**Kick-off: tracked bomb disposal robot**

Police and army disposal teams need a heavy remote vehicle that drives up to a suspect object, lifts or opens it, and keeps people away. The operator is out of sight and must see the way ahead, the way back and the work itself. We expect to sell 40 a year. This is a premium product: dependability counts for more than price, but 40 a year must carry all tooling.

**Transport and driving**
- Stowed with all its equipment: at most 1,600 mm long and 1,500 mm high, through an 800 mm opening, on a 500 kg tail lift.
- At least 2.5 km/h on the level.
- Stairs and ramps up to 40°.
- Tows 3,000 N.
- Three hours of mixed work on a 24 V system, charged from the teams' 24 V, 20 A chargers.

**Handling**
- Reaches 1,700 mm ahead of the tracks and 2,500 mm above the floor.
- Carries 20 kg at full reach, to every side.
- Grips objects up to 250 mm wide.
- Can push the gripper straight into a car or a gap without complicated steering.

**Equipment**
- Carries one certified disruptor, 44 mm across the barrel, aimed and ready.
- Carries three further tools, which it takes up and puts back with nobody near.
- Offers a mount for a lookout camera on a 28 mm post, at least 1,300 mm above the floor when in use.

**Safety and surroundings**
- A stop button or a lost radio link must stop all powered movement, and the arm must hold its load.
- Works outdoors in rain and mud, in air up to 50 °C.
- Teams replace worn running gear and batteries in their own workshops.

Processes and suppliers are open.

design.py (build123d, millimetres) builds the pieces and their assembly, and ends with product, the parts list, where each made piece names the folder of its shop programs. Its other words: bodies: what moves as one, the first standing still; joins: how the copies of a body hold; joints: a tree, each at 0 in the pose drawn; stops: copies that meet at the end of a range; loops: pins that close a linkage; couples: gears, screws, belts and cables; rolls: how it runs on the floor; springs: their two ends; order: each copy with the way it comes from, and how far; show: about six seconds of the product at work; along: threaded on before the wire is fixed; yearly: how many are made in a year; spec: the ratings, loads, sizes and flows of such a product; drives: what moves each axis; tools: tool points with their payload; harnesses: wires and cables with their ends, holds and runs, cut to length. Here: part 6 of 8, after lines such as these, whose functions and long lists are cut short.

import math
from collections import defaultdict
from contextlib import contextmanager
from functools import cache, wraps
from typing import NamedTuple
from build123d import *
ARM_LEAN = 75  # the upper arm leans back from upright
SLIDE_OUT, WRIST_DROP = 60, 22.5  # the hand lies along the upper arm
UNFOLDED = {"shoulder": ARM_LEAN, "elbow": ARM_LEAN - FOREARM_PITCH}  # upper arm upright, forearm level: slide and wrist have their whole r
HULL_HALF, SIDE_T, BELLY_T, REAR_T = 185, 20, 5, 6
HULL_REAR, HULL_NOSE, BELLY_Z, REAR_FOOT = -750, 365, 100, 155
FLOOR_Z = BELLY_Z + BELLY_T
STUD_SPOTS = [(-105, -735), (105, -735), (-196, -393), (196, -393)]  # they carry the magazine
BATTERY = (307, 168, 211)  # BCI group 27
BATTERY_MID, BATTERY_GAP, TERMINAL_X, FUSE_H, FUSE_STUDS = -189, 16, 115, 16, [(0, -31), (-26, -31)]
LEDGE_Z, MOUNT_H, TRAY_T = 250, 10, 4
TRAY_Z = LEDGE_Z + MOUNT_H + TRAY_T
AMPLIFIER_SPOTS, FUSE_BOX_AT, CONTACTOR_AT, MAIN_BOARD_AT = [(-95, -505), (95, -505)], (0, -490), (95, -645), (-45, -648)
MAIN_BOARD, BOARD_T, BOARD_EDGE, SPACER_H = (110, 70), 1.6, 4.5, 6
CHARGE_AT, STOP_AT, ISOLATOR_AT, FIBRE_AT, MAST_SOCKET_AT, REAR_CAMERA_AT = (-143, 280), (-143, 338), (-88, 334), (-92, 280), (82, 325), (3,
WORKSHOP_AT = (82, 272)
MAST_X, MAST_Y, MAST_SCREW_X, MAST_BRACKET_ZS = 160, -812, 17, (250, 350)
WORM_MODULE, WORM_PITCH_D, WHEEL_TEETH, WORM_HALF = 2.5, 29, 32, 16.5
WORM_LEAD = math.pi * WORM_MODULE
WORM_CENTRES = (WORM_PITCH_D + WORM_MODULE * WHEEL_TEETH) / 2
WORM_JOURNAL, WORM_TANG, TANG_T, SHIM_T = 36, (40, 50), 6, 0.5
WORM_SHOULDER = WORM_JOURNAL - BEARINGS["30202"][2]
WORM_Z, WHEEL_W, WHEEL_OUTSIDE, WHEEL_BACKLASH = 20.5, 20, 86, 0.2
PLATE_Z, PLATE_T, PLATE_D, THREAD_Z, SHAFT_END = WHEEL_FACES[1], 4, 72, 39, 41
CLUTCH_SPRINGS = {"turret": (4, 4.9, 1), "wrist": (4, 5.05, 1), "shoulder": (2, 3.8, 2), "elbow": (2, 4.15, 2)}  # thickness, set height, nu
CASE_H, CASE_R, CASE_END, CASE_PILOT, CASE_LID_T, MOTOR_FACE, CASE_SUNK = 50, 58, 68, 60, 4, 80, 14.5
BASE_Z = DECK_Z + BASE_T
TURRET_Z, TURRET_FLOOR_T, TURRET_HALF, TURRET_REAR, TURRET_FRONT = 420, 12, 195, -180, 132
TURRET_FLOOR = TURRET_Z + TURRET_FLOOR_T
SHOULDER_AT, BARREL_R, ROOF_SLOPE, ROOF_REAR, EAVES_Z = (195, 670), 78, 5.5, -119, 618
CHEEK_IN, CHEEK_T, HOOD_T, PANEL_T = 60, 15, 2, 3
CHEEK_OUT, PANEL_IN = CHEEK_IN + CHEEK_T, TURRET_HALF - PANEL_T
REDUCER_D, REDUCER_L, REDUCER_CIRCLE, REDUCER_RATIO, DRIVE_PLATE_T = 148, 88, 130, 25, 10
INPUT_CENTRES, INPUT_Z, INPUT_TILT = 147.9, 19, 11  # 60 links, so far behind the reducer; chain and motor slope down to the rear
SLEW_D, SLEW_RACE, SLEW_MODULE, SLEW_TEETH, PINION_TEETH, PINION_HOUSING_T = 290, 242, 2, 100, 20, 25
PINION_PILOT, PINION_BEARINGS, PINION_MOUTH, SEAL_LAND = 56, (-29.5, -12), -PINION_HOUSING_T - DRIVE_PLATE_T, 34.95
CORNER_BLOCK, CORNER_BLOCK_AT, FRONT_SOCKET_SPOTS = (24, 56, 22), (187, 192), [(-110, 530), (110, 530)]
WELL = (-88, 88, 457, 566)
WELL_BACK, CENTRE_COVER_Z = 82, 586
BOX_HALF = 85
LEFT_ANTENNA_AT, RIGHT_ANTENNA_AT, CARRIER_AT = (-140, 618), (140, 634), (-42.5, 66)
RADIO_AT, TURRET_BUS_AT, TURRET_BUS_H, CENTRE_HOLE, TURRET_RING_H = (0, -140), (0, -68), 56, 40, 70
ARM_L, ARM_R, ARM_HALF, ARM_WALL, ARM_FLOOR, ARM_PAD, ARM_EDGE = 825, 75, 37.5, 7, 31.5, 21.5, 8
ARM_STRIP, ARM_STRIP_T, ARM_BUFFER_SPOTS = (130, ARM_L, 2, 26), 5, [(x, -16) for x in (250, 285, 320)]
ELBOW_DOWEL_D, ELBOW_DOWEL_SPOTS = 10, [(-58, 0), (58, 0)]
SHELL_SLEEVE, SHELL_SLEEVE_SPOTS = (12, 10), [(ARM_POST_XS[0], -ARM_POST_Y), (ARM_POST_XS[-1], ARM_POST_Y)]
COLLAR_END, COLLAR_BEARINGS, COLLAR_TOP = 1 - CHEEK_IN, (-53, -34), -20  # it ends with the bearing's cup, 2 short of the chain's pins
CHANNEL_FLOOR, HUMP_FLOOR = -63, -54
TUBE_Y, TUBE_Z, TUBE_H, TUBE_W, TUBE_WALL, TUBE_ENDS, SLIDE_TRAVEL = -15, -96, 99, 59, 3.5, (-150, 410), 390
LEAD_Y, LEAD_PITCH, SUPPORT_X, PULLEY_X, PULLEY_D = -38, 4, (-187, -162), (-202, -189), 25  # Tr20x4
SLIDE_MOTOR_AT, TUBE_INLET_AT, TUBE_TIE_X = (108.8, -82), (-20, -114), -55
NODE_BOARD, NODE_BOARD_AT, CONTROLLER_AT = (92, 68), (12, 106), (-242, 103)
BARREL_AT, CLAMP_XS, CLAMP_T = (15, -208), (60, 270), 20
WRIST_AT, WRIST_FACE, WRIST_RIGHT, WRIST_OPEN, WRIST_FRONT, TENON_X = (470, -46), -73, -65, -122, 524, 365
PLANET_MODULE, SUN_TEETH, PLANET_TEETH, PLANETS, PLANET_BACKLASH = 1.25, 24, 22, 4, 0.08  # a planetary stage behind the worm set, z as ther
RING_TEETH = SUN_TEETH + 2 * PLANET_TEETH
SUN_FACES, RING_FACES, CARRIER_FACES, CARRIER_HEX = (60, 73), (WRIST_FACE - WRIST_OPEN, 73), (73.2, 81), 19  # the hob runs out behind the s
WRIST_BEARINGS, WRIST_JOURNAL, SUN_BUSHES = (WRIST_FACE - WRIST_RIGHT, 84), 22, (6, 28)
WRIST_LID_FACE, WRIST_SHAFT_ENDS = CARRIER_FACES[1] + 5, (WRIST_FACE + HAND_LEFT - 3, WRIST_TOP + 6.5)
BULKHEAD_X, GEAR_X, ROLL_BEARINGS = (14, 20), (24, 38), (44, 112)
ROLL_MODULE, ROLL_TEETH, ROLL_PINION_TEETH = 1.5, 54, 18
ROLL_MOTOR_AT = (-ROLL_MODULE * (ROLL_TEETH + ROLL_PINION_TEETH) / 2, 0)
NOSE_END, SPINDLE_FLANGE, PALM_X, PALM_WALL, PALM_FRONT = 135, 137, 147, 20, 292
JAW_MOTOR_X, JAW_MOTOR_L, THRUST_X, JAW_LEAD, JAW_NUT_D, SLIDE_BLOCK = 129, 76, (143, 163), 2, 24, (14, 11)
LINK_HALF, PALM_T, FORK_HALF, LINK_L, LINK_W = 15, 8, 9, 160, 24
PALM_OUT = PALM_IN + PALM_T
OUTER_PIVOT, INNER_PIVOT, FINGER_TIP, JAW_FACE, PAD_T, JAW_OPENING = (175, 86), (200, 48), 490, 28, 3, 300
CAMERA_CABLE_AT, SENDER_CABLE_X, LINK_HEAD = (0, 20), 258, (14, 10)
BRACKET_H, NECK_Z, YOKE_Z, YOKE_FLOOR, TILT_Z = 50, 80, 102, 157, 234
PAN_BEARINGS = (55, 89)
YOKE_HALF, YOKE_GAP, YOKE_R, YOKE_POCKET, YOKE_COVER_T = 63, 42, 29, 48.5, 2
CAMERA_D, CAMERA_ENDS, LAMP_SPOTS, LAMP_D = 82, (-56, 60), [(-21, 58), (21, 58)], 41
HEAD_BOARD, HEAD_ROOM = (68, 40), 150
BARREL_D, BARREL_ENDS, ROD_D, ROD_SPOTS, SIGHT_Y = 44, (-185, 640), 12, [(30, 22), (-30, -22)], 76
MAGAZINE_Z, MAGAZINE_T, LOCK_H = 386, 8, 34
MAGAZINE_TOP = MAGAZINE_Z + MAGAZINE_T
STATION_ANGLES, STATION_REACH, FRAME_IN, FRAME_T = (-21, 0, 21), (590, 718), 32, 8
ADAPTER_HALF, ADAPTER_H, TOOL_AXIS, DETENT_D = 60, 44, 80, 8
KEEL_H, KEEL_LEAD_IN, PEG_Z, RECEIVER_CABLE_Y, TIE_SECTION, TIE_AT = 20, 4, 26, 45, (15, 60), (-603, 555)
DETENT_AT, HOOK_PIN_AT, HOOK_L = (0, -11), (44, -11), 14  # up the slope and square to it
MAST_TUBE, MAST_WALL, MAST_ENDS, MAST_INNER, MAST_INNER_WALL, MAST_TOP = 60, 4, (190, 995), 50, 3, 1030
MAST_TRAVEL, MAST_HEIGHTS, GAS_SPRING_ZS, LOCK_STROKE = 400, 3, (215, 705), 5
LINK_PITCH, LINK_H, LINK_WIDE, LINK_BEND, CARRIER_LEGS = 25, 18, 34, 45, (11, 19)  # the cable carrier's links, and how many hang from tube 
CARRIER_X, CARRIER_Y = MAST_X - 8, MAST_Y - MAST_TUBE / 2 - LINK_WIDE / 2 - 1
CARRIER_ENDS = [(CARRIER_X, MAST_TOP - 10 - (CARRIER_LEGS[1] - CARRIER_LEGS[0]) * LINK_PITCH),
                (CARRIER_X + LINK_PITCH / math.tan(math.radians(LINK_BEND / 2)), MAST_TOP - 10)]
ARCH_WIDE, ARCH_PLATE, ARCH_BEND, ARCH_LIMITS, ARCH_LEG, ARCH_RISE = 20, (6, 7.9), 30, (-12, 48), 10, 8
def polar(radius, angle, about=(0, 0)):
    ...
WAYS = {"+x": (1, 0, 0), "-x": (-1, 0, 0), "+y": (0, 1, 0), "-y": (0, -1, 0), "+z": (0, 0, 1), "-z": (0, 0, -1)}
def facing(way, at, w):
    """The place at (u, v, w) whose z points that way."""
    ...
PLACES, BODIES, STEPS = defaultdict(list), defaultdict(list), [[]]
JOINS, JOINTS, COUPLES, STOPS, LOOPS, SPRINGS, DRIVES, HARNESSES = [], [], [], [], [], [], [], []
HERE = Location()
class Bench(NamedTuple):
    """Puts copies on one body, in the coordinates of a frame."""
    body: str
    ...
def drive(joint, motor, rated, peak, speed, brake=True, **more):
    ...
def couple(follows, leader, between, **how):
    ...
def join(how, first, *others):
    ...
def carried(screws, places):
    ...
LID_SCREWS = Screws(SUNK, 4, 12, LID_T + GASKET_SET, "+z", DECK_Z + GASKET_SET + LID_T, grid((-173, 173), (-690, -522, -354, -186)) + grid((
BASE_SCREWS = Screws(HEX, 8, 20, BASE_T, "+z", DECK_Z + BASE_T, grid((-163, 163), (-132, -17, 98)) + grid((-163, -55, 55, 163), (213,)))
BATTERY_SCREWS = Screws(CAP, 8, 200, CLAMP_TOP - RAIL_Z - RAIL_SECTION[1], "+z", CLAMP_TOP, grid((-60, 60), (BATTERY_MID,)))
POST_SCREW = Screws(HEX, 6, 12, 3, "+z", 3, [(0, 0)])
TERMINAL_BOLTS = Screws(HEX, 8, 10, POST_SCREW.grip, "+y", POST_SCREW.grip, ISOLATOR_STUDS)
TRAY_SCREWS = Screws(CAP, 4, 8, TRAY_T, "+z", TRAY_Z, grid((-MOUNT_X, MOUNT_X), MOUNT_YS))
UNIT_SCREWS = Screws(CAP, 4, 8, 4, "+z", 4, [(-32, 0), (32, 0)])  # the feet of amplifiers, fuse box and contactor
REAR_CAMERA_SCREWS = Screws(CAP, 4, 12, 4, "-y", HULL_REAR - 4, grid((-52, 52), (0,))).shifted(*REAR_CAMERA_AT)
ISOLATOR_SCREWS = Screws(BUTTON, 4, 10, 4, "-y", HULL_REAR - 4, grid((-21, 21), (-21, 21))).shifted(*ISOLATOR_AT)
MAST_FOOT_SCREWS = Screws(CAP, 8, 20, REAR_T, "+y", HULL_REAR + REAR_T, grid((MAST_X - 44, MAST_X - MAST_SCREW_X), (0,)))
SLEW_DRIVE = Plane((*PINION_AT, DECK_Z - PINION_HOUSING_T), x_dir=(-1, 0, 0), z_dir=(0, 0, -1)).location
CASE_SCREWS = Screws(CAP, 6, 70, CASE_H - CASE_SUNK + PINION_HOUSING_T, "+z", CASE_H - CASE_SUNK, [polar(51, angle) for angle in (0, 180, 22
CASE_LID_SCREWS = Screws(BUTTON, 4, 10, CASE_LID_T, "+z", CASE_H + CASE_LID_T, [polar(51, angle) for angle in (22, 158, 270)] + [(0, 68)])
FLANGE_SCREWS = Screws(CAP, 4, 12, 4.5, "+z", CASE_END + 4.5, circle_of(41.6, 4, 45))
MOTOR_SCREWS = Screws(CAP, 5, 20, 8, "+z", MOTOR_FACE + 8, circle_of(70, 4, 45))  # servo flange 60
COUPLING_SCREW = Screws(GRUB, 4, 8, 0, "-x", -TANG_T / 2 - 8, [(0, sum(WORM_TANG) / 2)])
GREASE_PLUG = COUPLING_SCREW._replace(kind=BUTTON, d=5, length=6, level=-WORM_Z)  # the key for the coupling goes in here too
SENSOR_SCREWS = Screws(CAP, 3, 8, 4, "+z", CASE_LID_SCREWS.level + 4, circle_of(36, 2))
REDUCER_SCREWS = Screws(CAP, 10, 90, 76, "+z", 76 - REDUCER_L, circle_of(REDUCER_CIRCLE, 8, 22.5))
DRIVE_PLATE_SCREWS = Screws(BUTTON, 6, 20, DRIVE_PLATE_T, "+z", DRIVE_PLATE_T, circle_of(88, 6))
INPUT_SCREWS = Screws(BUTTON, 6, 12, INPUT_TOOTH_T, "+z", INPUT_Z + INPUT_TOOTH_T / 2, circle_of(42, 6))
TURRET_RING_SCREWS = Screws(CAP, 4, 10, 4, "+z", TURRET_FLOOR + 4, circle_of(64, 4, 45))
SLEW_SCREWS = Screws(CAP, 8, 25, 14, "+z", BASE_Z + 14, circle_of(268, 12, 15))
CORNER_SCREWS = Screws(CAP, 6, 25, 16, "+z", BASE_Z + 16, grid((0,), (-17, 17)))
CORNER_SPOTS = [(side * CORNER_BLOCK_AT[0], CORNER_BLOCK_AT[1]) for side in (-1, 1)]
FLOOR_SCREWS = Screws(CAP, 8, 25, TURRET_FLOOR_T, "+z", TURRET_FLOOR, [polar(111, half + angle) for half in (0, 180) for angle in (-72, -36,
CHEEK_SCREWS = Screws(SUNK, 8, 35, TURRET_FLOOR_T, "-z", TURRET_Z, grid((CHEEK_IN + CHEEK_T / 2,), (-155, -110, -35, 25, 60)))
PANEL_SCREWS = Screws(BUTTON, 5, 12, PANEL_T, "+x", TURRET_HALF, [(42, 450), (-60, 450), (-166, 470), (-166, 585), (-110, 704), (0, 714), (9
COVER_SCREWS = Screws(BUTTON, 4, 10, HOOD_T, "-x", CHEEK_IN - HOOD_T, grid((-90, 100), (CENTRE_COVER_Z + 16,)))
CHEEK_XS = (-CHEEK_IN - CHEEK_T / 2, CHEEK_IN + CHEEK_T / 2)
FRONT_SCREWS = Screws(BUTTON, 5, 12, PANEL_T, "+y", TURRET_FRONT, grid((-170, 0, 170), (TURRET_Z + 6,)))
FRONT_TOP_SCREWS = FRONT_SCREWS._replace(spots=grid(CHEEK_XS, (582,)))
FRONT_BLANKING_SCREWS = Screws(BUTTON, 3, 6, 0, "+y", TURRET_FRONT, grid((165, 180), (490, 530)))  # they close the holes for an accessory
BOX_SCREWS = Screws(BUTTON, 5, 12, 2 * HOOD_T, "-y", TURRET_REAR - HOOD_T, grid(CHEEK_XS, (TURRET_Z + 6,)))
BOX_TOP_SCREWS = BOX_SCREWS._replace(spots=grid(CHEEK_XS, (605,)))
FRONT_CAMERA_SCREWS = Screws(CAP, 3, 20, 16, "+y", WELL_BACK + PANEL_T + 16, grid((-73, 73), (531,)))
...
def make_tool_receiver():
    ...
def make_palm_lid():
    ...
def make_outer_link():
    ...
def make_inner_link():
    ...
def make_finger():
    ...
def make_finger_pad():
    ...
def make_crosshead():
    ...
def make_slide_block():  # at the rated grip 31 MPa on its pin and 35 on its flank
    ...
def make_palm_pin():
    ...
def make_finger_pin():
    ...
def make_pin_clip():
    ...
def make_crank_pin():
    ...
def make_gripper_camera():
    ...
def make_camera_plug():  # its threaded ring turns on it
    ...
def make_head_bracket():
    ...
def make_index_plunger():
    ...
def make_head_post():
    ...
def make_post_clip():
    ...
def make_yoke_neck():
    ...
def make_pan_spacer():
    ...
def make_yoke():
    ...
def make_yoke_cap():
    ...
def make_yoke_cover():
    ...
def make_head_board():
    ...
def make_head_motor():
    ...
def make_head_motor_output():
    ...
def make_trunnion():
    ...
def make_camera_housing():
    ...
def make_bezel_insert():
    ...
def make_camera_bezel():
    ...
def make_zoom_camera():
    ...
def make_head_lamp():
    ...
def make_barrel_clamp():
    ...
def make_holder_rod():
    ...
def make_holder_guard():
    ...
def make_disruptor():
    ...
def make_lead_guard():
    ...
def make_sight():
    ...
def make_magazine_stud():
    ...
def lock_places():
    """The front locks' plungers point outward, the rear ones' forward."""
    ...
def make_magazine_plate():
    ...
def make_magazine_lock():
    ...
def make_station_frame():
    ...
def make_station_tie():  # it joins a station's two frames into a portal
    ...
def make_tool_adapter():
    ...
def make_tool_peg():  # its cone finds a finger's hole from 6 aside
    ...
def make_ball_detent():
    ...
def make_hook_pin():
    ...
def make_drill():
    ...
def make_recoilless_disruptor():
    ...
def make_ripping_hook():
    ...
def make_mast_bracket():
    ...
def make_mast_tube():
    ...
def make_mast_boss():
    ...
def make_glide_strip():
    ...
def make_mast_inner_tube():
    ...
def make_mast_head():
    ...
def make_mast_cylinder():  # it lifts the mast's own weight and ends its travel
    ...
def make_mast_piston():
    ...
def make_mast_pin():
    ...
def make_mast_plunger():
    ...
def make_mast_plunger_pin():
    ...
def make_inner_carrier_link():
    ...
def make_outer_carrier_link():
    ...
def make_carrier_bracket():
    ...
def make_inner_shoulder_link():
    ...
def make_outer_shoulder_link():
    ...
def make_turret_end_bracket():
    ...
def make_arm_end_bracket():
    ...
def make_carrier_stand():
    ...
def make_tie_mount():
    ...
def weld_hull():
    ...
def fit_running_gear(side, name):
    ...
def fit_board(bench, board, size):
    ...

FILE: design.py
def fit_hull_electrics():
    pitch = BATTERY[1] + BATTERY_GAP
    for z in MAST_BRACKET_ZS:
        HULL.put(make_mast_bracket, "-y", Pos(0, 0, z))
        HULL.screw(MAST_FOOT_SCREWS.shifted(v=z), path=[(0, 30, 0), (-70, 0, 0), (0, 60, 0), (0, 0, 160)])
    HULL.put(make_battery, place=Pos(0, BATTERY_MID + pitch / 2, FLOOR_Z), path=[(0, -pitch, 0), (0, 0, 320)])
    HULL.put(make_battery_rail, path=[(0, -60, 0), (0, 0, 320)])
    HULL.put(make_battery, "+z", Pos(0, BATTERY_MID - pitch / 2, FLOOR_Z), travel=320)
    HULL.put(make_battery_clamp, path=[(0, 0, 10), (0, -60, 0), (0, 0, 100)])
    HULL.screw(BATTERY_SCREWS)
    plus = HULL.moved(Pos(-TERMINAL_X, BATTERY_MID - pitch / 2, FLOOR_Z + BATTERY[2] + 5))
    plus.put(make_main_fuse, "+z")
    plus.screw(POST_SCREW)
    HULL.put_all(make_rubber_mount, "+z", [Pos(*spot, LEDGE_Z) for spot in TRAY_SCREWS.spots], travel=160)
    with HULL.aside("tray", "+z", travel=160):
        HULL.put(make_electronics_tray)
        for unit, spot in (*((make_track_amplifier, s) for s in AMPLIFIER_SPOTS), (make_fuse_box, FUSE_BOX_AT), (make_contactor, CONTACTOR_AT)):
            HULL.put(unit, "+z", Pos(*spot, TRAY_Z))
            HULL.screw(UNIT_SCREWS.shifted(*spot, TRAY_Z))
        fit_board(HULL.moved(Pos(*MAIN_BOARD_AT, TRAY_Z)), make_main_board, MAIN_BOARD)
    HULL.screw(TRAY_SCREWS)
    for part, spot in ((make_charging_socket, CHARGE_AT), (make_stop_button, STOP_AT), (make_panel_socket, FIBRE_AT), (make_panel_socket, MAST_SOCKET_AT)):
        HULL.panel(part, make_large_panel_nut, facing("-y", spot, HULL_REAR), REAR_T, (20, 50, 40), (0, 0, 100))
    HULL.panel(make_workshop_socket, make_large_panel_nut, facing("-y", WORKSHOP_AT, HULL_REAR), REAR_T, (0, 30, 40), (0, 0, 100))
    HULL.put(make_isolator, "-y", facing("-y", ISOLATOR_AT, HULL_REAR))
    HULL.screw(ISOLATOR_SCREWS)
    HULL.put(make_rear_camera, "-y", facing("-y", REAR_CAMERA_AT, HULL_REAR))
    HULL.screw(REAR_CAMERA_SCREWS)
    plus.screw(POST_SCREW._replace(spots=[(0, pitch), (2 * TERMINAL_X, pitch), (2 * TERMINAL_X, 0)]))  # each bolt and nut clamps a cable's lug
    plus.put_all(make_terminal_nut, "+z", [Pos(*spot, FUSE_H + POST_SCREW.grip) for spot in FUSE_STUDS])
    HULL.moved(facing("-y", ISOLATOR_AT, HULL_REAR)).screw(TERMINAL_BOLTS)


HULL = Bench("hull")
weld_hull()
TREADS = [fit_running_gear(-1, "left"), fit_running_gear(1, "right")]
fit_hull_electrics()


# ---------------------------------------------------------------- Assembly: worm drives and turret

WORM_DRIVES = {}


def seat_worm_bearing(case, name, hand, way):
    """The far bearing goes in first, for it does not pass the wheel; gives the worm's bench and the inner ring."""
    worm = case.joint(f"{name} worm", "+x", (0, WORM_CENTRES, WORM_Z)).moved(worm_place(hand))
    return worm, worm.bearing("30202", Pos(0, 0, -WORM_JOURNAL if way == "+z" else WORM_SHOULDER), way, worm.body, case.body)[0]


def fit_worm(case, worm, far_ring, way):
    """The worm is screwed in through the wheel's throat, and its shim follows; gives its copy."""
    with worm.aside(worm.body, way, lead=WORM_LEAD, at=worm.at(0, 0, 0)):
        shaft = worm.put(make_worm)
        near_ring = worm.bearing("30202", Pos(0, 0, WORM_SHOULDER if way == "+z" else -WORM_JOURNAL), way, worm.body, case.body)[0]
    worm.on(case.body).put(make_worm_shim, way, facing(way, (0, 0), 0))
    return join("press", shaft, near_ring, far_ring)


def fit_clutch(hub, name, core=make_clutch_hub):
    """The wheel between cone and plate."""
    spring = {"turret": make_turret_clutch_spring, "wrist": make_wrist_clutch_spring, "shoulder": make_arm_clutch_spring, "elbow": make_elbow_clutch_spring}[name]
    (_, high, count), foot = CLUTCH_SPRINGS[name], PLATE_Z + PLATE_T
    with hub.aside(f"{name} clutch", "+z", travel=60):
        body = hub.put(core)
        if core is make_sun_hub:
            for z in SUN_BUSHES[::-1]:
                join("press", hub.put(make_sun_bush, "-z", Pos(0, 0, z)), body)
        wheel = hub.put(make_worm_wheel, "+z")
        hub.put(make_pressure_plate, "+z")
        for turned_over in reversed(range(count)):
            hub.put(spring, "+z", Pos(0, 0, foot + (count - 1) * high) * Rot(180 * turned_over, 0, 0))
        hub.put(make_clutch_nut, "+z", Pos(0, 0, foot + count * high))
    return wheel


def fit_clutch_shaft(case, hub, name, piece):
    """The shaft in its sealed housing; gives its copy."""
    with case.aside(f"{name} bearing housing", "+z"):
        housing = case.put(make_pinion_housing)
        rings = [case.bearing("32906", Pos(0, 0, z), way, hub.body, case.body) for z, way in zip(PINION_BEARINGS, ("-z", "+z"))]
        join("press", housing, *(outer for _, outer in rings), case.put(make_pinion_seal, "-z"))
    shaft = join("press", hub.put(piece, "-z"), *(inner for inner, _ in rings))
    hub.put(make_pinion_collar, "+z")
    return shaft


def fit_worm_drive(case, hub, name, hand, motor, rotor):
    with case.aside(f"{name} worm case", "+z", travel=60):
        case.put(make_worm_case if hand > 0 else make_shoulder_worm_case)
        worm, far_ring = seat_worm_bearing(case, name, hand, "+z")
    case.screw(CASE_SCREWS)
    wheel, end = fit_clutch(hub, name), worm.on(case.body)
    couple(worm.body, hub.body, [fit_worm(case, worm, far_ring, "+z"), wheel], ratio=WHEEL_TEETH)
    end.put(make_motor_flange, "+z")
    end.screw(FLANGE_SCREWS)
    unit = end.step([end.copy(motor), worm.copy(rotor)], "+z")
    end.screw(MOTOR_SCREWS)
    worm.screw(COUPLING_SCREW, path=[(-30, 0, 0)])
    end.screw(GREASE_PLUG)
    hub.put(make_magnet_screw, "+z")
    case.put(make_worm_case_lid, "+z", HERE if hand > 0 else Pos(0, 0, 2 * CASE_H + CASE_LID_T) * Rot(0, 180, 0))
    case.screw(CASE_LID_SCREWS)
    WORM_DRIVES[name] = case, hand, unit[0], case.put(make_joint_sensor, "+z")
    case.screw(SENSOR_SCREWS)
    return unit


def fit_turret():
    case = HULL.moved(SLEW_DRIVE)
    hub = case.joint("turret pinion")
    with HULL.aside("turret base", "+z"):
        base = HULL.put(make_turret_base)
        grommet = join("press", HULL.put(make_centre_grommet, "+z", Pos(0, 0, BASE_Z)), base)
        pinion = fit_clutch_shaft(case, hub, "turret", make_turret_pinion)
        ring = HULL.step([HULL.copy(make_slewing_ring_outer), TURRET.copy(make_slewing_ring_gear)], "+z")[1]
        HULL.screw(SLEW_SCREWS)
        couple(hub.body, "turret", [pinion, ring], ratio=-SLEW_TEETH / PINION_TEETH)
        motor = fit_worm_drive(case, hub, "turret", 1, make_turret_motor, make_turret_motor_rotor)
    drive("turret", motor, 350, 520, 16)  # 0.64 N m x 1120 x 0.49
    HULL.screw(BASE_SCREWS)  # the base is bedded in sealant
    for spot in CORNER_SPOTS:
        HULL.put(make_corner_block, "+z", Pos(*spot))
        HULL.screw(CORNER_SCREWS.shifted(*spot))
    HULL.put(make_lid_gasket, "+z")
    HULL.put_all(make_gasket_spacer, "+z", [Pos(*spot) for spot in LID_SCREWS.spots])
    HULL.put(make_deck_lid, "+z")
    HULL.screw(LID_SCREWS)
    with TURRET.aside("turret frame", "+z"):
        TURRET.put(make_turret_floor)
        for x in CHEEK_XS:
            TURRET.put(make_turret_cheek, "+z", Pos(x - CHEEK_XS[1], 0, 0))
            TURRET.screw(CHEEK_SCREWS.shifted(x - CHEEK_XS[1]))
    TURRET.screw(FLOOR_SCREWS)
    join("press", TURRET.step([TURRET.copy(make_turret_slip_ring), HULL.copy(make_turret_slip_ring_stem)], "+z", travel=380)[1], grommet)
    TURRET.screw(TURRET_RING_SCREWS)
    for unit, spot in ((make_radio, RADIO_AT), (make_turret_bus_block, TURRET_BUS_AT)):
        TURRET.put(unit, "+z", Pos(*spot, TURRET_FLOOR), travel=330)
        TURRET.screw(UNIT_SCREWS.shifted(*spot, TURRET_FLOOR))


def fit_barrel_drive(side, name, output, leader):
    """The reducer fills one shoulder barrel, and a chain leads to it from the worm drive; output: the body that its splines turn."""
    back = lambda tilt: Plane((side * (CHEEK_OUT + REDUCER_L), *SHOULDER_AT), x_dir=(0, *polar(1, tilt)), z_dir=(side, 0, 0)).location
    barrel = TURRET.moved(back(INPUT_TILT))
    case = TURRET.moved(Plane(barrel.at(-INPUT_CENTRES, 0, -PINION_HOUSING_T), x_dir=(0, *polar(side, INPUT_TILT)), z_dir=(-side, 0, 0)).location)
    flange, hub = barrel.joint(f"{name} reducer"), case.joint(f"{name} clutch")
    unit = barrel.step([barrel.copy(make_reducer), flange.copy(make_reducer_input), Bench(output, back(ARM_LEAN)).copy(make_reducer_output)], "+z", travel=160)
    barrel.screw(REDUCER_SCREWS)
    couple(flange.body, leader, unit[1:], ratio=-REDUCER_RATIO, unit=True)
    with barrel.aside(f"{name} drive", "+z"):  # its clutch is set on the bench; it comes off only while the arm rests
        barrel.put(make_drive_plate, place=HERE if side > 0 else Pos(0, 0, DRIVE_PLATE_T) * Rot(180, 0, 0))
        small = fit_clutch_shaft(case, hub, name, make_sprocket_shaft)
        motor = fit_worm_drive(case, hub, name, -side, make_arm_motor, make_arm_motor_rotor)
    barrel.screw(DRIVE_PLATE_SCREWS)
    large = flange.put(make_input_sprocket, "+z")
    flange.screw(INPUT_SCREWS)
    COUPLES.insert(-1, {"follows": hub.body, "drive": flange.body, "between": [small, large], "belt": barrel.put(make_input_chain, place=Pos(0, 0, INPUT_Z), in_place="wound")})
    return motor


def cover_turret_centre():
    join("glue", TURRET.put(make_centre_cover, "+z", travel=200), TURRET.put(make_gutter_seal, "+z"))  # the cover's flanges are bedded in sealant
    TURRET.screw(COVER_SCREWS)
    TURRET.screw(COVER_SCREWS._replace(way="+x", level=-COVER_SCREWS.level))
    TURRET.panel(make_carrier_socket, make_large_panel_nut, Pos(*CARRIER_AT, CENTRE_COVER_Z + HOOD_T), HOOD_T, (0, -150, 0))
    TURRET.put(make_carrier_stand, "+z", travel=200)

def close_turret():
    with TURRET.aside("turret front", "+y", travel=60):
        front = TURRET.put(make_turret_front)
        well = join("weld", TURRET.put(make_camera_well, "-y"), front)
        join("weld", well, *TURRET.put_all(make_camera_well_end, "-y", [Pos(0, 0, WELL[2] - PANEL_T), Pos(0, 0, WELL[3])]))
        TURRET.put(make_front_camera, "+y")
        TURRET.screw(FRONT_CAMERA_SCREWS)
        TURRET.screw(FRONT_BLANKING_SCREWS)
        for spot in FRONT_SOCKET_SPOTS:
            TURRET.panel(make_turret_socket, make_middle_panel_nut, facing("+y", spot, TURRET_FRONT), PANEL_T)
    TURRET.screw(FRONT_SCREWS)
    TURRET.screw(FRONT_TOP_SCREWS)
    for side, way, panel, antenna, spot in ((-1, "-x", make_left_turret_panel, make_video_antenna, LEFT_ANTENNA_AT),
                                            (1, "+x", make_right_turret_panel, make_data_antenna, RIGHT_ANTENNA_AT)):
        TURRET.put_all(make_hood_post, way, [facing(way, post, side * CHEEK_OUT) for post in PANEL_SCREWS.spots])
        with TURRET.aside(f"hood {way}", way, travel=150):
            hood = TURRET.put(make_turret_hood, place=Pos(side * (CHEEK_IN + PANEL_IN) / 2, 0, 0))
            join("weld", TURRET.put(panel, way, Pos(min(side, 0) * (TURRET_HALF + PANEL_IN), 0, 0)), hood)  # TIG
            TURRET.panel(antenna, make_small_panel_nut, Plane((side * TURRET_HALF, *spot), x_dir=(0, 0, 1), z_dir=WAYS[way]).location, PANEL_T)
        TURRET.screw(PANEL_SCREWS._replace(way=way, level=side * TURRET_HALF))
    with TURRET.aside("radio box", "-y"):
        box = TURRET.put(make_radio_box)
        join("weld", box, *TURRET.put_all(make_radio_box_side, "-y", [Pos(-BOX_HALF - HOOD_T, 0, 0), Pos(BOX_HALF, 0, 0)]))
    TURRET.screw(BOX_SCREWS)
    TURRET.screw(BOX_TOP_SCREWS)


TURRET = HULL.joint("turret", spot=(0, 0, (BASE_Z + TURRET_Z) / 2), range=[-205, 205], after={"shoulder": ARM_LEAN})  # the arm is raised clear of the mast first
fit_turret()
cover_turret_centre()


# ---------------------------------------------------------------- Assembly: arm

ARCH_LINKS = []


def fit_shoulder_carrier():
    """A chain of links from the turret, back, round and forward to the arm's left side, where the end bracket's two screws close it."""
    link = TURRET.moved(ARCH_FRAMES[0] * Pos(-LINK_PITCH, 0))
    copies, leg = [link.copy(make_turret_end_bracket)], [0] * (ARCH_LEG - 1)
    bends = [ARCH_RISE, *leg, *[ARCH_BEND] * (180 // ARCH_BEND), *leg, -ARCH_RISE]
    for number, bend in enumerate(bends, 1):
        link = link.moved(Pos(LINK_PITCH, 0) * Rot(0, 0, bend)).joint(f"shoulder link {number}", range=[limit - bend for limit in ARCH_LIMITS], limp=True)
        copies.append(link.copy(make_arm_end_bracket if number == len(bends) else make_inner_shoulder_link if number % 2 else make_outer_shoulder_link))
        ARCH_LINKS.append((link, copies[-1]))
    link.step(copies, "+z")
    link.on(UPPER.body).screw(ARCH_EAR_SCREWS)
    LOOPS.extend({"between": [link.body, UPPER.body], "at": link.at(*spot, ARCH_EAR_SCREWS.below(2)), "axis": link.way("+z")} for spot in ARCH_EAR_SCREWS.spots)


def fit_upper_arm():
    sleeve = UPPER.joint("elbow sprocket")
    with UPPER.aside("upper arm", "-y", travel=200):
        shell = UPPER.put(make_left_arm_shell)
        with UPPER.aside("shoulder collar", "-z"):
            collar = UPPER.put(make_shoulder_collar)
            rings = [UPPER.bearing("32912", Pos(0, 0, z), way, sleeve.body, UPPER.body) for z, way in zip(COLLAR_BEARINGS, ("-z", "+z"))]
            join("press", collar, *(outer for _, outer in rings), UPPER.put(make_collar_seal, "-z"))
        UPPER.screw(COLLAR_SCREWS)
        driver = join("press", sleeve.put(make_shoulder_sprocket, "+z"), *(inner for inner, _ in rings))
        sleeve.put(make_sprocket_nut, "-z")
        inner, outer = FORE.bearing("32909", Pos(0, 0, 1 - ARM_HALF), "-z", FORE.body, UPPER.body)
        join("press", shell, outer, UPPER.put(make_elbow_seal, "-z", Pos(ARM_L, 0, -ARM_HALF)))
        join("press", shell, *UPPER.put_all(make_shell_sleeve, "+z", [Pos(*spot) for spot in SHELL_SLEEVE_SPOTS]))
        shaft = join("press", FORE.put(make_elbow_shaft, "-z"), inner)
        join("press", shaft, *FORE.put_all(make_elbow_dowel, "-z", [Pos(*spot, CHANNEL_FLOOR + 0.5) for spot in ELBOW_DOWEL_SPOTS]))
        driven = FORE.put(make_elbow_sprocket, "+z")
        chain = UPPER.put(make_elbow_chain, in_place="wound")
        UPPER.panel(make_arm_socket, make_large_panel_nut, ARM_SOCKET, ARM_HALF - ARM_FLOOR)
        with UPPER.aside("right arm shell", "+z"):
            shell = UPPER.put(make_right_arm_shell)
        UPPER.screw(SHELL_SCREWS)  # shells, collar and hub are bedded in flange sealant
        inner, outer = FORE.bearing("32907", Pos(0, 0, 10), "+z", FORE.body, UPPER.body)
        join("press", outer, shell)
        join("press", inner, shaft)
        FORE.put(make_elbow_nut, "+z")
        join("glue", UPPER.put(make_elbow_funnel, "+z", Pos(ARM_L, 0)), shell)  # retaining compound
        UPPER.put(make_shoulder_hub, "+z")
        UPPER.screw(SHOULDER_SCREWS)
        UPPER.put(make_arm_strip, "+z")
        UPPER.screw(ARM_STRIP_SCREWS)
        UPPER.screw(REAR_STRIP_SCREWS)
        UPPER.put(make_chain_hatch, "-y")
        UPPER.screw(CHAIN_HATCH_SCREWS)  # bedded in flange sealant
        UPPER.put_all(make_arm_buffer, "-y", [facing("-y", spot, -ARM_R) for spot in ARM_BUFFER_SPOTS])
        fit_shoulder_carrier()
    TURRET.screw(ARCH_FOOT_SCREWS)
    couple("elbow sprocket", "elbow", [driver, driven], belt=chain)
    for side, name, output, leader in ((1, "shoulder", UPPER.body, "shoulder"), (-1, "elbow", sleeve.body, "elbow sprocket")):
        motor = fit_barrel_drive(side, name, output, leader)
        if side > 0:
            drive(name, motor, 1250, 1600, 8)  # 1.27 N m x 2000 x 0.5; the clutch slips at the peak
        else:
            drive(name, motor, 750, 1000, 8, **{"with": "shoulder"})  # the same drive, with current limit and clutch set lower


def fit_wrist():
    case = SLIDE.moved(WRIST_DRIVE)
    hub = case.on(HAND.body).moved(Rot(0, 0, WRIST_DROP))
    housing = SLIDE.put(make_wrist_housing)
    join("glue", housing, SLIDE.put(make_tenon_top_shim, "+y"), SLIDE.put(make_tenon_side_shim, "+z"))
    worm, far_ring = seat_worm_bearing(case, "wrist", 1, "-z")
    inner, outer = case.bearing("71906", Pos(0, 0, WRIST_BEARINGS[0]), "-z", hub.body, case.body)
    join("press", housing, outer, *case.put_all(make_wrist_dowel, "+z", [Pos(*spot, RING_FACES[0] - 9) for spot in WRIST_DOWEL_SPOTS]))
    with hub.aside("hand", "-z"):
        fit_hand()
        with hub.aside("wrist shaft", "+z"):
            tube = join("press", hub.put(make_wrist_shaft), inner)
            for way, mouth in zip(("-z", "+z"), WRIST_SHAFT_ENDS):
                join("press", hub.put(make_wrist_bore_bush, way, facing(way, (0, 0), mouth)), tube)
        HAND.screw(HAND_SCREWS)
    sun = case.joint("wrist sun").moved(Rot(0, 0, WRIST_DROP))
    wheel = fit_clutch(sun, "wrist", make_sun_hub)
    shaft = fit_worm(case, worm, far_ring, "-z")
    SLIDE.put(make_worm_cap, "+x")
    SLIDE.screw(WORM_CAP_SCREWS)
    motor = worm.step([worm.on(SLIDE.body).copy(make_wrist_motor), worm.copy(make_wrist_motor_rotor)], "+z")
    SLIDE.screw(WRIST_MOTOR_SCREWS)
    worm.screw(COUPLING_SCREW, path=[(-30, 0, 0)])
    SLIDE.screw(WRIST_PLUG)
    ring = case.put(make_ring_gear, "+z")
    with hub.aside("planet carrier", "+z"):
        carrier = hub.put(make_planet_carrier)
        for number, spot in enumerate(PLANET_SPOTS, 1):
            spindle = hub.moved(Pos(*spot)).joint(f"wrist planet {number}", spot=(0, 0, SUN_FACES[0]))
            with spindle.aside(spindle.body, "-z"):
                planet = join("press", spindle.put(make_planet, place=Rot(0, 0, 360 * (number - 1) / PLANETS)), spindle.put(make_planet_bush, "+z", Pos(0, 0, SUN_FACES[0] + 0.5)))
            join("press", hub.put(make_planet_pin, "-z", Pos(*spot)), carrier)
            couple(spindle.body, "wrist pitch", [planet, ring], ratio=RING_TEETH / PLANET_TEETH)
    couple(sun.body, "wrist pitch", ["Sun hub-1", planet], ratio=-1 - RING_TEETH / SUN_TEETH)
    couple(worm.body, sun.body, [shaft, wheel], ratio=WHEEL_TEETH)
    drive("wrist pitch", motor, 250, 320, 15)  # 0.48 N m x 1227 x 0.43
    with case.aside("wrist lid", "+z"):
        join("press", case.put(make_wrist_lid), case.bearing("71906", Pos(0, 0, WRIST_BEARINGS[1]), "+z", hub.body, case.body)[1])
    case.screw(WRIST_LID_SCREWS)
    hub.put(make_wrist_nut, "+z")
    case.put(make_wrist_sensor, "+z")
    case.screw(WRIST_SENSOR_SCREWS)
    SLIDE.put(make_wrist_cable_cover, "-z")
    case.screw(WRIST_COVER_SCREWS)
    SLIDE.screw(WRIST_COVER_FOOT_SCREW)


def fit_forearm():
    lead, motor_axis = Pos(0, LEAD_Y, TUBE_Z), Pos(0, *SLIDE_MOTOR_AT)
    screw = FORE.moved(lead).joint("lead screw", "+x", (SUPPORT_X[0], 0, 0))
    rotor = FORE.moved(motor_axis).joint("slide motor", "+x", (SUPPORT_X[0], 0, 0))
    FORE.put(make_forearm_housing, "-z")
    FORE.screw(ELBOW_SCREWS)
    with FORE.aside("slide", "-z"):
        SLIDE.put(make_sliding_tube)
        with SLIDE.aside("wrist", "+x", travel=220):
            fit_wrist()
        for screws in (TENON_FLOOR_SCREWS, TENON_SCREWS, TENON_RIGHT_SCREWS):
            SLIDE.screw(screws)
        FORE.put(make_wiper_plate, "-x", travel=580)
        FORE.put(make_wiper, "-x", travel=580)
        FORE.put(make_front_guide, "-x", travel=580)
        guide = SLIDE.put(make_rear_guide, "-x")
        SLIDE.put(make_tube_plug, "-x")
        SLIDE.screw(PLUG_SCREWS)
        unit = SLIDE.step([screw.copy(make_lead_screw), SLIDE.copy(make_lead_nut, lead)], "-x", travel=470)
        SLIDE.screw(NUT_SCREWS)
        support, sleeve = FORE.step([FORE.copy(make_screw_support, lead), screw.copy(make_screw_support_sleeve)], "-x")
        pulleys = [screw.put(make_belt_pulley, "-x")]
        screw.screw(PULLEY_SCREW)
        join("press", unit[0], sleeve)  # the block's own locknut clamps the journal
    FORE.screw(SUPPORT_SCREWS)
    FORE.screw(NOSE_SCREWS)
    stop = FORE.screw(SLIDE_STOP_SCREWS)[0]
    with FORE.aside("slide motor", "-z"):
        FORE.put(make_slide_motor_bracket)
        motor = FORE.step([FORE.copy(make_slide_motor), rotor.copy(make_slide_motor_shaft)], "+x")
        FORE.screw(SLIDE_MOTOR_SCREWS)
        pulleys.append(rotor.put(make_belt_pulley, "-x"))
        rotor.screw(PULLEY_SCREW)
    FORE.screw(BRACKET_SCREWS)
    couple("lead screw", "slide", unit, ratio=-360 / LEAD_PITCH, unit=True)
    couple("slide motor", "lead screw", pulleys[::-1], belt=FORE.put(make_slide_belt, in_place="wound"))  # endless, laid on with the bracket loose
    drive("slide", motor, 1500, 2500, 40)  # 0.64 N m x 5 x 0.9 on 4 mm of lead at 0.33
    STOPS.extend([{"joint": "slide", "at": -SLIDE_OUT, "between": [unit[1], support]}, {"joint": "slide", "at": SLIDE_TRAVEL - SLIDE_OUT, "between": [guide, stop]}])
    fit_board(FORE.moved(facing("-z", NODE_BOARD_AT, HUMP_FLOOR)), make_forearm_board, NODE_BOARD)
    FORE.put(make_tool_controller, "-z", facing("-z", CONTROLLER_AT, CHANNEL_FLOOR) * Rot(0, 0, 90))
    FORE.screw(CONTROLLER_SCREWS)
    FORE.put_all(make_accessory_socket, tuple(SOCKET_FACE.z_axis.direction), FORE_SOCKETS, travel=30)
    FORE.moved(FORE_LAMP).put(make_ready_lamp, "+z", travel=30)
    FORE.put(make_angled_plug, "-x", REAR_SOCKET)
    FORE.screw(ACCESSORY_SCREWS)


UPPER = TURRET.moved(ARM_FRAME).joint("shoulder", "-z", body="upper arm", range=[ARM_LEAN - 85, ARM_LEAN + 144])
FORE = Bench(UPPER.body, FORE_FRAME).joint("elbow", body="forearm", range=[0, 2 * 110], after={"shoulder": ARM_LEAN})
SLIDE = FORE.joint("slide", "+x", (0, TUBE_Y, TUBE_Z), "slide", range=[-SLIDE_OUT, SLIDE_TRAVEL - SLIDE_OUT], after=UNFOLDED).moved(Pos(SLIDE_OUT, 0, 0))
HAND = SLIDE.joint("wrist pitch", "+z", (*WRIST_AT, TUBE_Z), body="hand", range=[WRIST_DROP - 95, WRIST_DROP + 120], after=UNFOLDED)
HAND = HAND.moved(Pos(*WRIST_AT) * Rot(0, 0, -WRIST_DROP) * facing("+y", (0, 0), 0))


# ---------------------------------------------------------------- Assembly: hand, gripper and head

def fit_hand():
    rotor = HAND.moved(Pos(0, *ROLL_MOTOR_AT)).joint("roll motor", "+x")
    HAND.put(make_hand_body)
    HAND.bearing("61812", facing("+x", (0, 0), ROLL_BEARINGS[0]), "+x", PALM.body, HAND.body)
    HAND.put(make_roll_spacer, "+x")
    HAND.bearing("61812", facing("+x", (0, 0), ROLL_BEARINGS[1]), "+x", PALM.body, HAND.body)
    HAND.put(make_nose_ring, "+x")
    HAND.screw(NOSE_RING_SCREWS)
    with PALM.aside("roll spindle", "+x"):
        PALM.put(make_roll_spindle)
        PALM.step([PALM.copy(make_jaw_motor), PALM.joint("jaw spindle", "+x", (THRUST_X[0], 0, 0)).copy(make_jaw_motor_output)], "-x", travel=200)
        PALM.screw(JAW_MOTOR_SCREWS)
    gear = PALM.put(make_roll_gear, "-x")
    PALM.screw(ROLL_GEAR_SCREWS)
    with HAND.aside("roll drive", "-x"):
        HAND.put(make_hand_bulkhead)
        motor = HAND.step([HAND.copy(make_roll_motor), rotor.copy(make_roll_motor_shaft)], "-x")
        HAND.screw(ROLL_MOTOR_SCREWS)
        pinion = rotor.put(make_roll_pinion, "+x")
        join("glue", HAND.step([HAND.copy(make_slip_ring), PALM.copy(make_slip_ring_rotor)], "-x")[1], gear)
        HAND.screw(SLIP_RING_SCREWS)
    HAND.screw(BULKHEAD_SCREWS)
    couple("roll motor", "wrist roll", [pinion, gear], ratio=-ROLL_TEETH / ROLL_PINION_TEETH)
    drive("wrist roll", motor, 50, 70, 60)  # 0.29 N m x 300 x 0.6


def fit_pins(bench, pin, spots, half):
    bench.put_all(pin, "+z", [Pos(*spot) for spot in spots], travel=60)
    bench.put_all(make_pin_clip, "-x", [Pos(*spot, -half - 1.1) for spot in spots], travel=14)


def fit_gripper():
    crosshead = PALM.joint("jaws", "+x", (TAIL_PIN[0], 0, 0), "slide", "crosshead", range=JAW_STROKE)
    spindle, pads = PALM.on("jaw spindle"), []
    with PALM.aside("palm", "+x"):
        palm = PALM.put(make_palm)
        yoke = crosshead.put(make_crosshead, "+z")
        with PALM.aside("jaw screw", "-x"):
            screw = spindle.step([spindle.copy(make_jaw_spindle), crosshead.copy(make_jaw_nut)])
            PALM.bearing("ZKLN0832", facing("+x", (0, 0), THRUST_X[0]), "-x", spindle.body, PALM.body)
            spindle.put(make_spindle_locknut, "-x", facing("-x", (0, 0), THRUST_X[0]))
        join("glue", PALM.put(make_tool_sender, "+x", facing("+x", (0, 0), PALM_FRONT - LINK_HEAD[1] - 2)), palm)
    PALM.screw(PALM_SCREWS)
    for side, name in ((1, "left"), (-1, "right")):
        half = PALM.moved(Rot(90 - 90 * side, 0, 0))
        inner = half.joint(f"{name} inner link", spot=(*INNER_PIVOT, 0))
        outer = half.joint(f"{name} outer link", spot=(*OUTER_PIVOT, 0))
        finger = inner.joint(f"{name} finger", spot=(INNER_PIVOT[0] + LINK_L, INNER_PIVOT[1], 0))
        block = half.on(crosshead.body).joint(f"{name} slide block", "+y", (*TAIL_PIN, 0), "slide")
        with inner.aside(f"{name} inner link", "+y"):
            link = inner.put(make_inner_link, place=Pos(*INNER_PIVOT))
            block.put(make_slide_block, "-y", Pos(*TAIL_PIN))
            join("press", link, inner.put(make_crank_pin, "+z", Pos(*TAIL_PIN, -LINK_HALF)))
        outer.put(make_outer_link, "+y", Pos(*OUTER_PIVOT))
        with finger.aside(f"{name} finger", "+x"):
            jaw = finger.put(make_finger)
            pads.append(join("glue", finger.put(make_finger_pad, "-y"), jaw))
        fit_pins(PALM.on(finger.body), make_finger_pin, [(x + LINK_L, y) for x, y in PIVOTS if y * side > 0], LINK_HALF)
        LOOPS.append({"between": [block.body, inner.body], "at": half.at(*TAIL_PIN), "axis": half.way("+z")})
        LOOPS.append({"between": [finger.body, outer.body], "at": half.at(OUTER_PIVOT[0] + LINK_L, OUTER_PIVOT[1]), "axis": half.way("+z")})
    PALM.put(make_palm_lid, path=[(12, 0, 0), (0, 0, 80)])
    PALM.screw(PALM_LID_SCREWS)
    fit_pins(PALM, make_palm_pin, PIVOTS, PALM_OUT)
    PALM.put(make_gripper_camera, "+z")
    PALM.screw(GRIPPER_CAMERA_SCREWS)
    PALM.put(make_camera_plug, "-x", travel=8)
    couple(spindle.body, "jaws", screw, ratio=-360 / JAW_LEAD, unit=True)
    drive("jaws", ["Jaw motor-1", "Jaw motor output-1"], 9000, 10000, 2.8)  # 3.6 N m of the motor's 4.8 on 2 mm of lead at 0.8; 600 N at each finger
    STOPS.extend([{"joint": "jaws", "at": JAW_STROKE[0], "between": pads}, {"joint": "jaws", "at": JAW_STROKE[1], "between": [yoke, palm]}])


def fit_head_motor(place, turning, joint):
    case = PAN.moved(place)
    drive(joint, case.step([case.copy(make_head_motor), case.on(turning).copy(make_head_motor_output)], "+z"), 3, 5, 40, brake=False)  # its worm locks itself
    case.screw(HEAD_MOTOR_SCREWS)


def fit_head():
    HEAD.put(make_head_bracket, "+z")
    FORE.screw(HEAD_SCREWS)
    HEAD.put(make_head_post, "+z")
    HEAD.put_all(make_index_plunger, "-x", HEAD_PLUNGERS)
    with PAN.aside("yoke neck", "+z"):
        neck = PAN.put(make_yoke_neck)
        join("press", PAN.bearing("6805", Pos(0, 0, PAN_BEARINGS[1]), "-z", HEAD.body, PAN.body)[1], neck)
        PAN.put(make_pan_spacer, "-z")
        join("press", PAN.bearing("6805", Pos(0, 0, PAN_BEARINGS[0]), "-z", HEAD.body, PAN.body)[1], neck)
    HEAD.put(make_post_clip, "+z", Pos(0, 0, PAN_BEARINGS[1] + 7.05))
    fit_head_motor(Pos(0, 0, YOKE_Z), HEAD.body, "camera pan")
    with PAN.aside("yoke", "+z"):
        yoke = PAN.put(make_yoke)
        PAN.put(make_yoke_cap, "+z")
        PAN.screw(YOKE_CAP_SCREWS)
        fit_board(PAN.moved(facing("-z", (0, 0), HEAD_ROOM)), make_head_board, HEAD_BOARD)
    PAN.screw(NECK_SCREWS)
    with TILT.aside("overview camera", "-z"):
        housing = TILT.put(make_camera_housing)
        join("press", housing, *TILT.put_all(make_bezel_insert, "+z", [Pos(*spot, CAMERA_ENDS[1]) for spot in BEZEL_SCREWS.spots]))  # knurled and set hot
        join("glue", housing, *TILT.put_all(make_head_lamp, "+z", [Pos(*spot) for spot in LAMP_SPOTS]))
        with TILT.aside("zoom camera", "+z"):
            TILT.put(make_zoom_camera)
            TILT.put(make_camera_bezel, "+z")
            TILT.screw(ZOOM_SCREWS)
        TILT.screw(BEZEL_SCREWS)
    for side in (-1, 1):
        arm = Plane((0, 0, TILT_Z), x_dir=(0, 0, -side), z_dir=(side, 0, 0)).location
        join("press", PAN.moved(arm).bearing("6802", Pos(0, 0, YOKE_POCKET - 5), "+z", TILT.body, PAN.body)[1], yoke)
        join("glue", PAN.moved(arm).on(TILT.body).put(make_trunnion, "+z"), housing)
    fit_head_motor(arm * Pos(0, 0, YOKE_POCKET), TILT.body, "camera tilt")
    for turn in (0, 180):
        PAN.moved(Rot(0, 0, turn)).put(make_yoke_cover, "+x")
        PAN.moved(Rot(0, 0, turn)).screw(YOKE_COVER_SCREWS)


PALM = HAND.joint("wrist roll", "+x", (ROLL_BEARINGS[1], 0, 0), body="palm", after=UNFOLDED)
HEAD = FORE.moved(HEAD_FRAME)
PAN = HEAD.joint("camera pan", spot=(0, 0, NECK_Z), body="yoke", range=[-180, 180])
TILT = PAN.joint("camera tilt", "+x", (0, 0, TILT_Z), body="camera", range=[0, 180]).moved(CAMERA_FRAME)
fit_upper_arm()
close_turret()
fit_forearm()
fit_gripper()
fit_head()

# ---------------------------------------------------------------- Assembly: covers and equipment

def close_arm():
    UPPER.put(make_arm_cover, "+z", travel=12)
    UPPER.screw(ARM_COVER_SCREWS, path=[(0, 0, 16)])
    HAND.put(make_hand_cover, "-x", travel=60)
    for screws in HAND_COVER_SCREWS:
        HAND.screw(screws)
    barrel = Pos(0, *BARREL_AT)
    with FORE.aside("forearm lid", "-z"):
        clamps = FORE.put_all(make_barrel_clamp, None, [Pos(x, 0, 0) for x in CLAMP_XS])
        FORE.put(make_forearm_lid, "+z")
        for x in CLAMP_XS:
            FORE.screw(CLAMP_SCREWS.shifted(x))
    FORE.screw(FORE_LID_SCREWS)  # this lid and the arm's cover are bedded in flange sealant
    for rod in FORE.put_all(make_holder_rod, "+x", [barrel * Pos(0, *spot) for spot in ROD_SPOTS], travel=260):
        join("glue", rod, *clamps)  # retaining compound
    unit = join("clamp", FORE.put(make_disruptor, "+x", barrel, travel=540), *clamps)
    for x in CLAMP_XS:
        FORE.screw(PINCH_SCREW.shifted(x))
    join("press", FORE.put(make_lead_guard, "-x", barrel, travel=30), unit)
    FORE.put(make_holder_guard, "-z")
    FORE.screw(GUARD_SCREWS)
    FORE.put(make_sight, "+y")
    FORE.screw(SIGHT_SCREWS)


def fit_cable_carrier():
    """A chain of links from the outer tube, down, round and up to the head."""
    (x, z), (down, up) = CARRIER_ENDS[0], CARRIER_LEGS
    link = HULL.moved(Plane((x, CARRIER_Y, z + LINK_PITCH / 2), x_dir=(0, 0, -1), z_dir=(0, -1, 0)).location)
    copies = [link.copy(make_carrier_bracket)]
    for number, bend in enumerate([0] * down + [LINK_BEND] * (180 // LINK_BEND) + [0] * (up - 1), 1):
        link = link.moved(Pos(LINK_PITCH, 0) * Rot(0, 0, bend)).joint(f"carrier link {number}", range=[-bend, LINK_BEND - bend], limp=True)
        copies.append(link.copy(make_inner_carrier_link if number % 2 else make_outer_carrier_link))
    HULL.step([*copies, link.on(MAST.body).copy(make_carrier_bracket, Pos(LINK_PITCH, 0))], "-y")
    LOOPS.append({"between": [link.body, MAST.body], "at": link.at(LINK_PITCH, 0), "axis": link.way("+z")})
    for bench, screws in zip((HULL, MAST), MAST_CHAIN_SCREWS):
        bench.screw(screws)


def fit_mast():
    centre, lock = Pos(MAST_X, MAST_Y), HULL.moved(MAST_LOCK)
    with HULL.aside("mast", "-y"):
        join("weld", lock.put(make_mast_boss), HULL.put(make_mast_tube, "+x"))
        with MAST.aside("inner mast", "+z", travel=820):
            tube = MAST.put(make_mast_inner_tube)
            spring = MAST.step([MAST.copy(make_mast_cylinder, centre), HULL.copy(make_mast_piston, centre)], "-z", travel=360)
            join("glue", MAST.put(make_mast_pin, "+x", facing("+x", (MAST_Y, GAS_SPRING_ZS[1]), MAST_X - MAST_INNER / 2)), tube)  # retaining compound
            for angle in range(0, 360, 90):
                join("glue", tube, *MAST.moved(centre * Rot(0, 0, angle)).put_all(make_glide_strip, "+x", [Pos(0, -17), Pos(0, 17)]))
        HULL.screw(GAS_SPRING_SCREW)
        plunger = lock.step([lock.copy(make_mast_plunger), lock.joint("mast lock", kind="slide", range=[0, LOCK_STROKE]).copy(make_mast_plunger_pin)], "+z")
        MAST.put(make_mast_head, "+z")
        MAST.screw(MAST_HEAD_SCREW)
        MAST.put(make_index_plunger, "-x", MAST_HEAD_LOCK)
        MAST.put(make_angled_plug, "-y", MAST_PLUG)
        fit_cable_carrier()
    HULL.screw(MAST_SCREWS)
    STOPS.extend({"joint": joint, "at": end, "between": pair} for joint, pair, travel in (("mast", spring, MAST_TRAVEL), ("mast lock", plunger, LOCK_STROKE)) for end in (0, travel))


def fit_magazine():
    HULL.put_all(make_magazine_stud, "+z", [Pos(*spot) for spot in STUD_SPOTS])
    stations, frames = [HULL.moved(Rot(0, 0, angle)) for angle in STATION_ANGLES], []
    with HULL.aside("magazine", "+z", travel=60):
        HULL.put(make_magazine_plate)
        HULL.put_all(make_magazine_lock, "+z", lock_places())
        HULL.screw(carried(LOCK_SCREWS, lock_places()))
        for station in stations:
            with station.aside(f"station {len(frames) + 1}", "+z"):
                station.put(make_station_tie)
                frames.append([station.put(make_station_frame, screws.way, Pos(x, 0, 0)) for x, screws in zip(FRAME_XS, TIE_SCREWS)])
                for screws in TIE_SCREWS:
                    station.screw(screws)
            station.screw(FRAME_SCREWS)
    for place in lock_places():
        HULL.moved(place).put(make_index_plunger, place=facing("-x", (0, MAGAZINE_TOP + LOCK_H - 12), -16.5), path=[(-16, 0, 0), (0, 0, 40)])
    for station, pair, tool in zip(stations, frames, (make_recoilless_disruptor, make_drill, make_ripping_hook)):
        seated = station.moved(SEAT)
        with seated.aside(tool.title, path=[(0, HOOK_L, 0), (0, 0, 45), (0, -300, 120)]):
            adapter = seated.put(make_tool_adapter)
            for frame, way, side in zip(pair, ("-x", "+x"), (-1, 1)):
                detent = join("press", seated.put(make_ball_detent, way, facing(way, DETENT_AT, side * (FRAME_IN - 0.3))), adapter)
                join("snap", detent, frame)
                join("press", seated.put(make_hook_pin, way, facing(way, HOOK_PIN_AT, side * (FRAME_IN + FRAME_T - 20))), adapter)
            for studs in PEG_STUDS:
                seated.put_all(make_tool_peg, studs.way, studs.places())
            if tool is not make_ripping_hook:
                join("glue", seated.put(make_tool_receiver, "+y", facing("+y", (0, PEG_Z), ADAPTER_HALF - LINK_HEAD[1])), adapter)
            seated.put(tool, "+z")
            seated.screw(TOOL_SCREWS)


MAST = HULL.joint("mast", spot=(MAST_X, MAST_Y, MAST_ENDS[1] - 100), kind="slide", range=[0, MAST_TRAVEL], after={"mast lock": LOCK_STROKE},
                  holds_by=["Mast plunger pin-1", "Mast inner tube-1"])  # set by hand
close_arm()
fit_magazine()
fit_mast()


# Supply: two 12 V 90 Ah batteries in series, through the 150 A fuse on the plus post and the isolator to the contactor. The hull is no conductor.
# Wires are silicone, and bear without end: 35 mm2 163 A, 16 mm2 100 A, 6 mm2 54 A, 4 mm2 42 A. No fuse is larger than the thinnest wire behind it.
# DRIVE, 24 V: switched by the contactor. Fuses: 2 x 70 A track amplifiers (16 mm2), 10 A turret motor (AWG16), 60 A turret (16 mm2).
#   There each axis has an electronic fuse, which passes its peak for some seconds and is reset over the bus: shoulder 21 A (AWG12),
#   elbow 15 A (AWG14), SLIDE 12 A (AWG16), WRIST 9 A and HAND, for roll and jaws, 9 A (both AWG18 to the end).
#   The track motors, their brakes and encoders hang on the two amplifiers. Every other servo has its own amplifier, which works its
#   brake and reads its encoder and its joint sensor. All are on one CAN bus, a twisted pair.
# CHARGE, 20 A (4 mm2): from the socket to a 30 A fuse of its own on the plus post, ahead of the isolator. The robot is charged switched off.
# A workshop battery feeds in behind the isolator, through a 30 A tap (4 mm2) of its own on the contactor's live stud. Its lead has a 30 A fuse too.
# LOGIC, 24 V, from the other 30 A tap (6 mm2) between isolator and contactor: 2 A for the hull, 5 A to the turret (AWG22) and there 2 A a branch (AWG24),
#   for boards, radio, cameras and lamps.
# AUX, 24 V (AWG24): taken from SLIDE through a 2 A fuse on the forearm board, for the bridges of pan and tilt and for the tool controller.
# TOOL, 24 V (AWG26): taken from HAND through a 0.5 A fuse in the jaw motor's hood, for the tool sender and its driver.
# PGND carries the motors' current back. It meets GND only at the minus bar, so that no video signal sees its drop.
# Stop: the button lies in series with the contactor's coil and the main board's switch. Without DRIVE all spring brakes close,
#   and AUX and TOOL are dead too; only cameras, lamps, radio and boards stay live.
# VIDEO: the boards and the radio put one camera at a time on this line. Every video signal has a screened line of its own.
# Tools: the one on the forearm hangs on the tool controller. One in the gripper has its own battery, and is commanded by the infrared link.

COLOURS = {"DRIVE": "red", "BATT": "red", "CHARGE": "red", "SLIDE": "red", "WRIST": "violet", "HAND": "grey", "PGND": "black", "GND": "blue", "LOGIC": "orange",
           "CANH": "yellow", "CANL": "green", "+5V": "brown", "AUX": "red", "TOOL": "red"}
CABLES = {"pair": ("2x0.14 twisted pair robot cable", 2), "heavy pair": ("2x1.5 twisted pair robot cable", 5), "video": ("1x0.08 screened robot cable, 75 ohms", 1.8)}
CAN, SERVO_CAN = ([("CANH", size, 0.05), ("CANL", size, 0.05)] for size in ("pair", "heavy pair"))
CUT_LENGTHS = {  # free lengths between a harness's ends and holds
    "Battery link": [170], "Battery plus": [370], "Battery minus": [370], "Contactor feed": [155], "Drive rail": [110], "Logic rail": [160],
    "Charging plus": [425], "Charging minus": [265], "Workshop plus": [55], "Workshop minus": [205],
    "Left amplifier": [130], "Left track motor": [165], "Right amplifier": [130], "Right track motor": [165], "Main bus": [115], "Stop loop": [125],
    "Coil": [75], "Rear camera": [95], "Mast socket": [130], "Fibre socket": [90], "Mast": [115, 125, 125, 125, 200, 850, 100], "Turret sensor": [210],
    "Shoulder sensor": [210], "Elbow sensor": [210], "Turret motor": [305, 285], "Turret feed": [285, 220], "Turret rail": [120], "Radio bus": [115],
    "Arm feed": [215], "Shoulder motor": [195, 165], "Elbow motor": [195, 165], "Front camera": [225], "Turret socket": [250], "Radio aerial": [290],
    "Data antenna": [230], "Video antenna": [260], "Shoulder loop": [26, 2 * LINK_PITCH, *[3 * LINK_PITCH] * 8, 42], "Upper arm": [85, 145, 145, 145, 442, 75], "Slide motor": [75], "Head socket": [85],
    "Sight socket": [100], "Spare socket": [85], "Tool controller": [65, 95, 120], "Rear socket": [75], "Tool lead": [140], "Ready lamp": [50],
    "Slide loop": [115, 470, 270], "Wrist loop": [110, 165, 475], "Wrist sensor": [205], "Slip ring": [150], "Jaw motor": [80], "Gripper camera": [111, 34],
    "Tool sender": [70], "Tool receiver 1": [65], "Tool receiver 2": [65], "Sight": [450], "Head": [415, 181], "Pan motor": [75], "Tilt motor": [135],
    "Overview camera": [85, 145], "Lamp 1": [130], "Lamp 2": [130],
}


def power(size, amps, plus="DRIVE"):
    return [(plus, size, amps), ("GND" if plus == "LOGIC" else "PGND", size, amps)]


def signals(nets, amps=0.05, size="AWG24"):
    return [(net, size, amps) for net in nets.split()]


def picture(net):
    return signals(f"{net} GND", size="video") if net else []


def camera_lead(video, amps):
    return [*power("AWG24", amps, "LOGIC"), *picture(video)]


def node_bus(video="", amps=1, size="AWG24"):
    return [*power(size, amps, "LOGIC"), *CAN, *picture(video)]


def head_bus():
    return [*node_bus("HEAD"), *signals("AUX", 0.8)]


def trunk(rails, video):
    sizes = {"SLIDE": ("AWG16", 10), "WRIST": ("AWG18", 7.5), "HAND": ("AWG18", 7.5)}
    return [*(wire for rail in rails.split() for wire in power(*sizes[rail], rail)), *node_bus(video, 2)]


def terminal(bench, copy, by, at, out, row=None, **more):
    return {"on": copy, "by": by, "at": bench.at(*at), "out": bench.way(out), **({"row": bench.way(row)} if row else {}), **more}


def header(board, number):
    return {"board": f"{board} board-1", "ref": f"J{number}", "fitted_in_place": True, "keyed": "numbered sleeve"}


def put_after(copy, step, steps):
    for k, earlier in enumerate(steps):
        if copy in earlier.get("put", ()):
            return steps.insert(k + 1, step)
        put_after(copy, step, earlier.get("steps", []))


def tie(bench, carrier, at, way, along, across=6):
    """Sticks a tie mount on the carrier, right after the carrier is put; gives the hold for a bundle so wide."""
    place = Plane(at, x_dir=WAYS[along], z_dir=WAYS[way]).location
    mount = join("glue", bench.put(make_tie_mount, way, place, travel=6), carrier)
    put_after(carrier, STEPS[0].pop(), STEPS[0])
    return {"tie": mount, "at": bench.moved(place).at(0, 0, 3.5 + across / 2), "along": bench.way(along)}


def bushed(bench, carrier, piece, place, way):
    """Presses a strain relief bush into the carrier; gives its hold."""
    bush = join("press", bench.put(piece, way, place, travel=15), carrier)
    put_after(carrier, STEPS[0].pop(), STEPS[0])
    return {"by": bush, "at": bench.moved(place).at(0, 0, -5), "along": bench.moved(place).way("-z")}
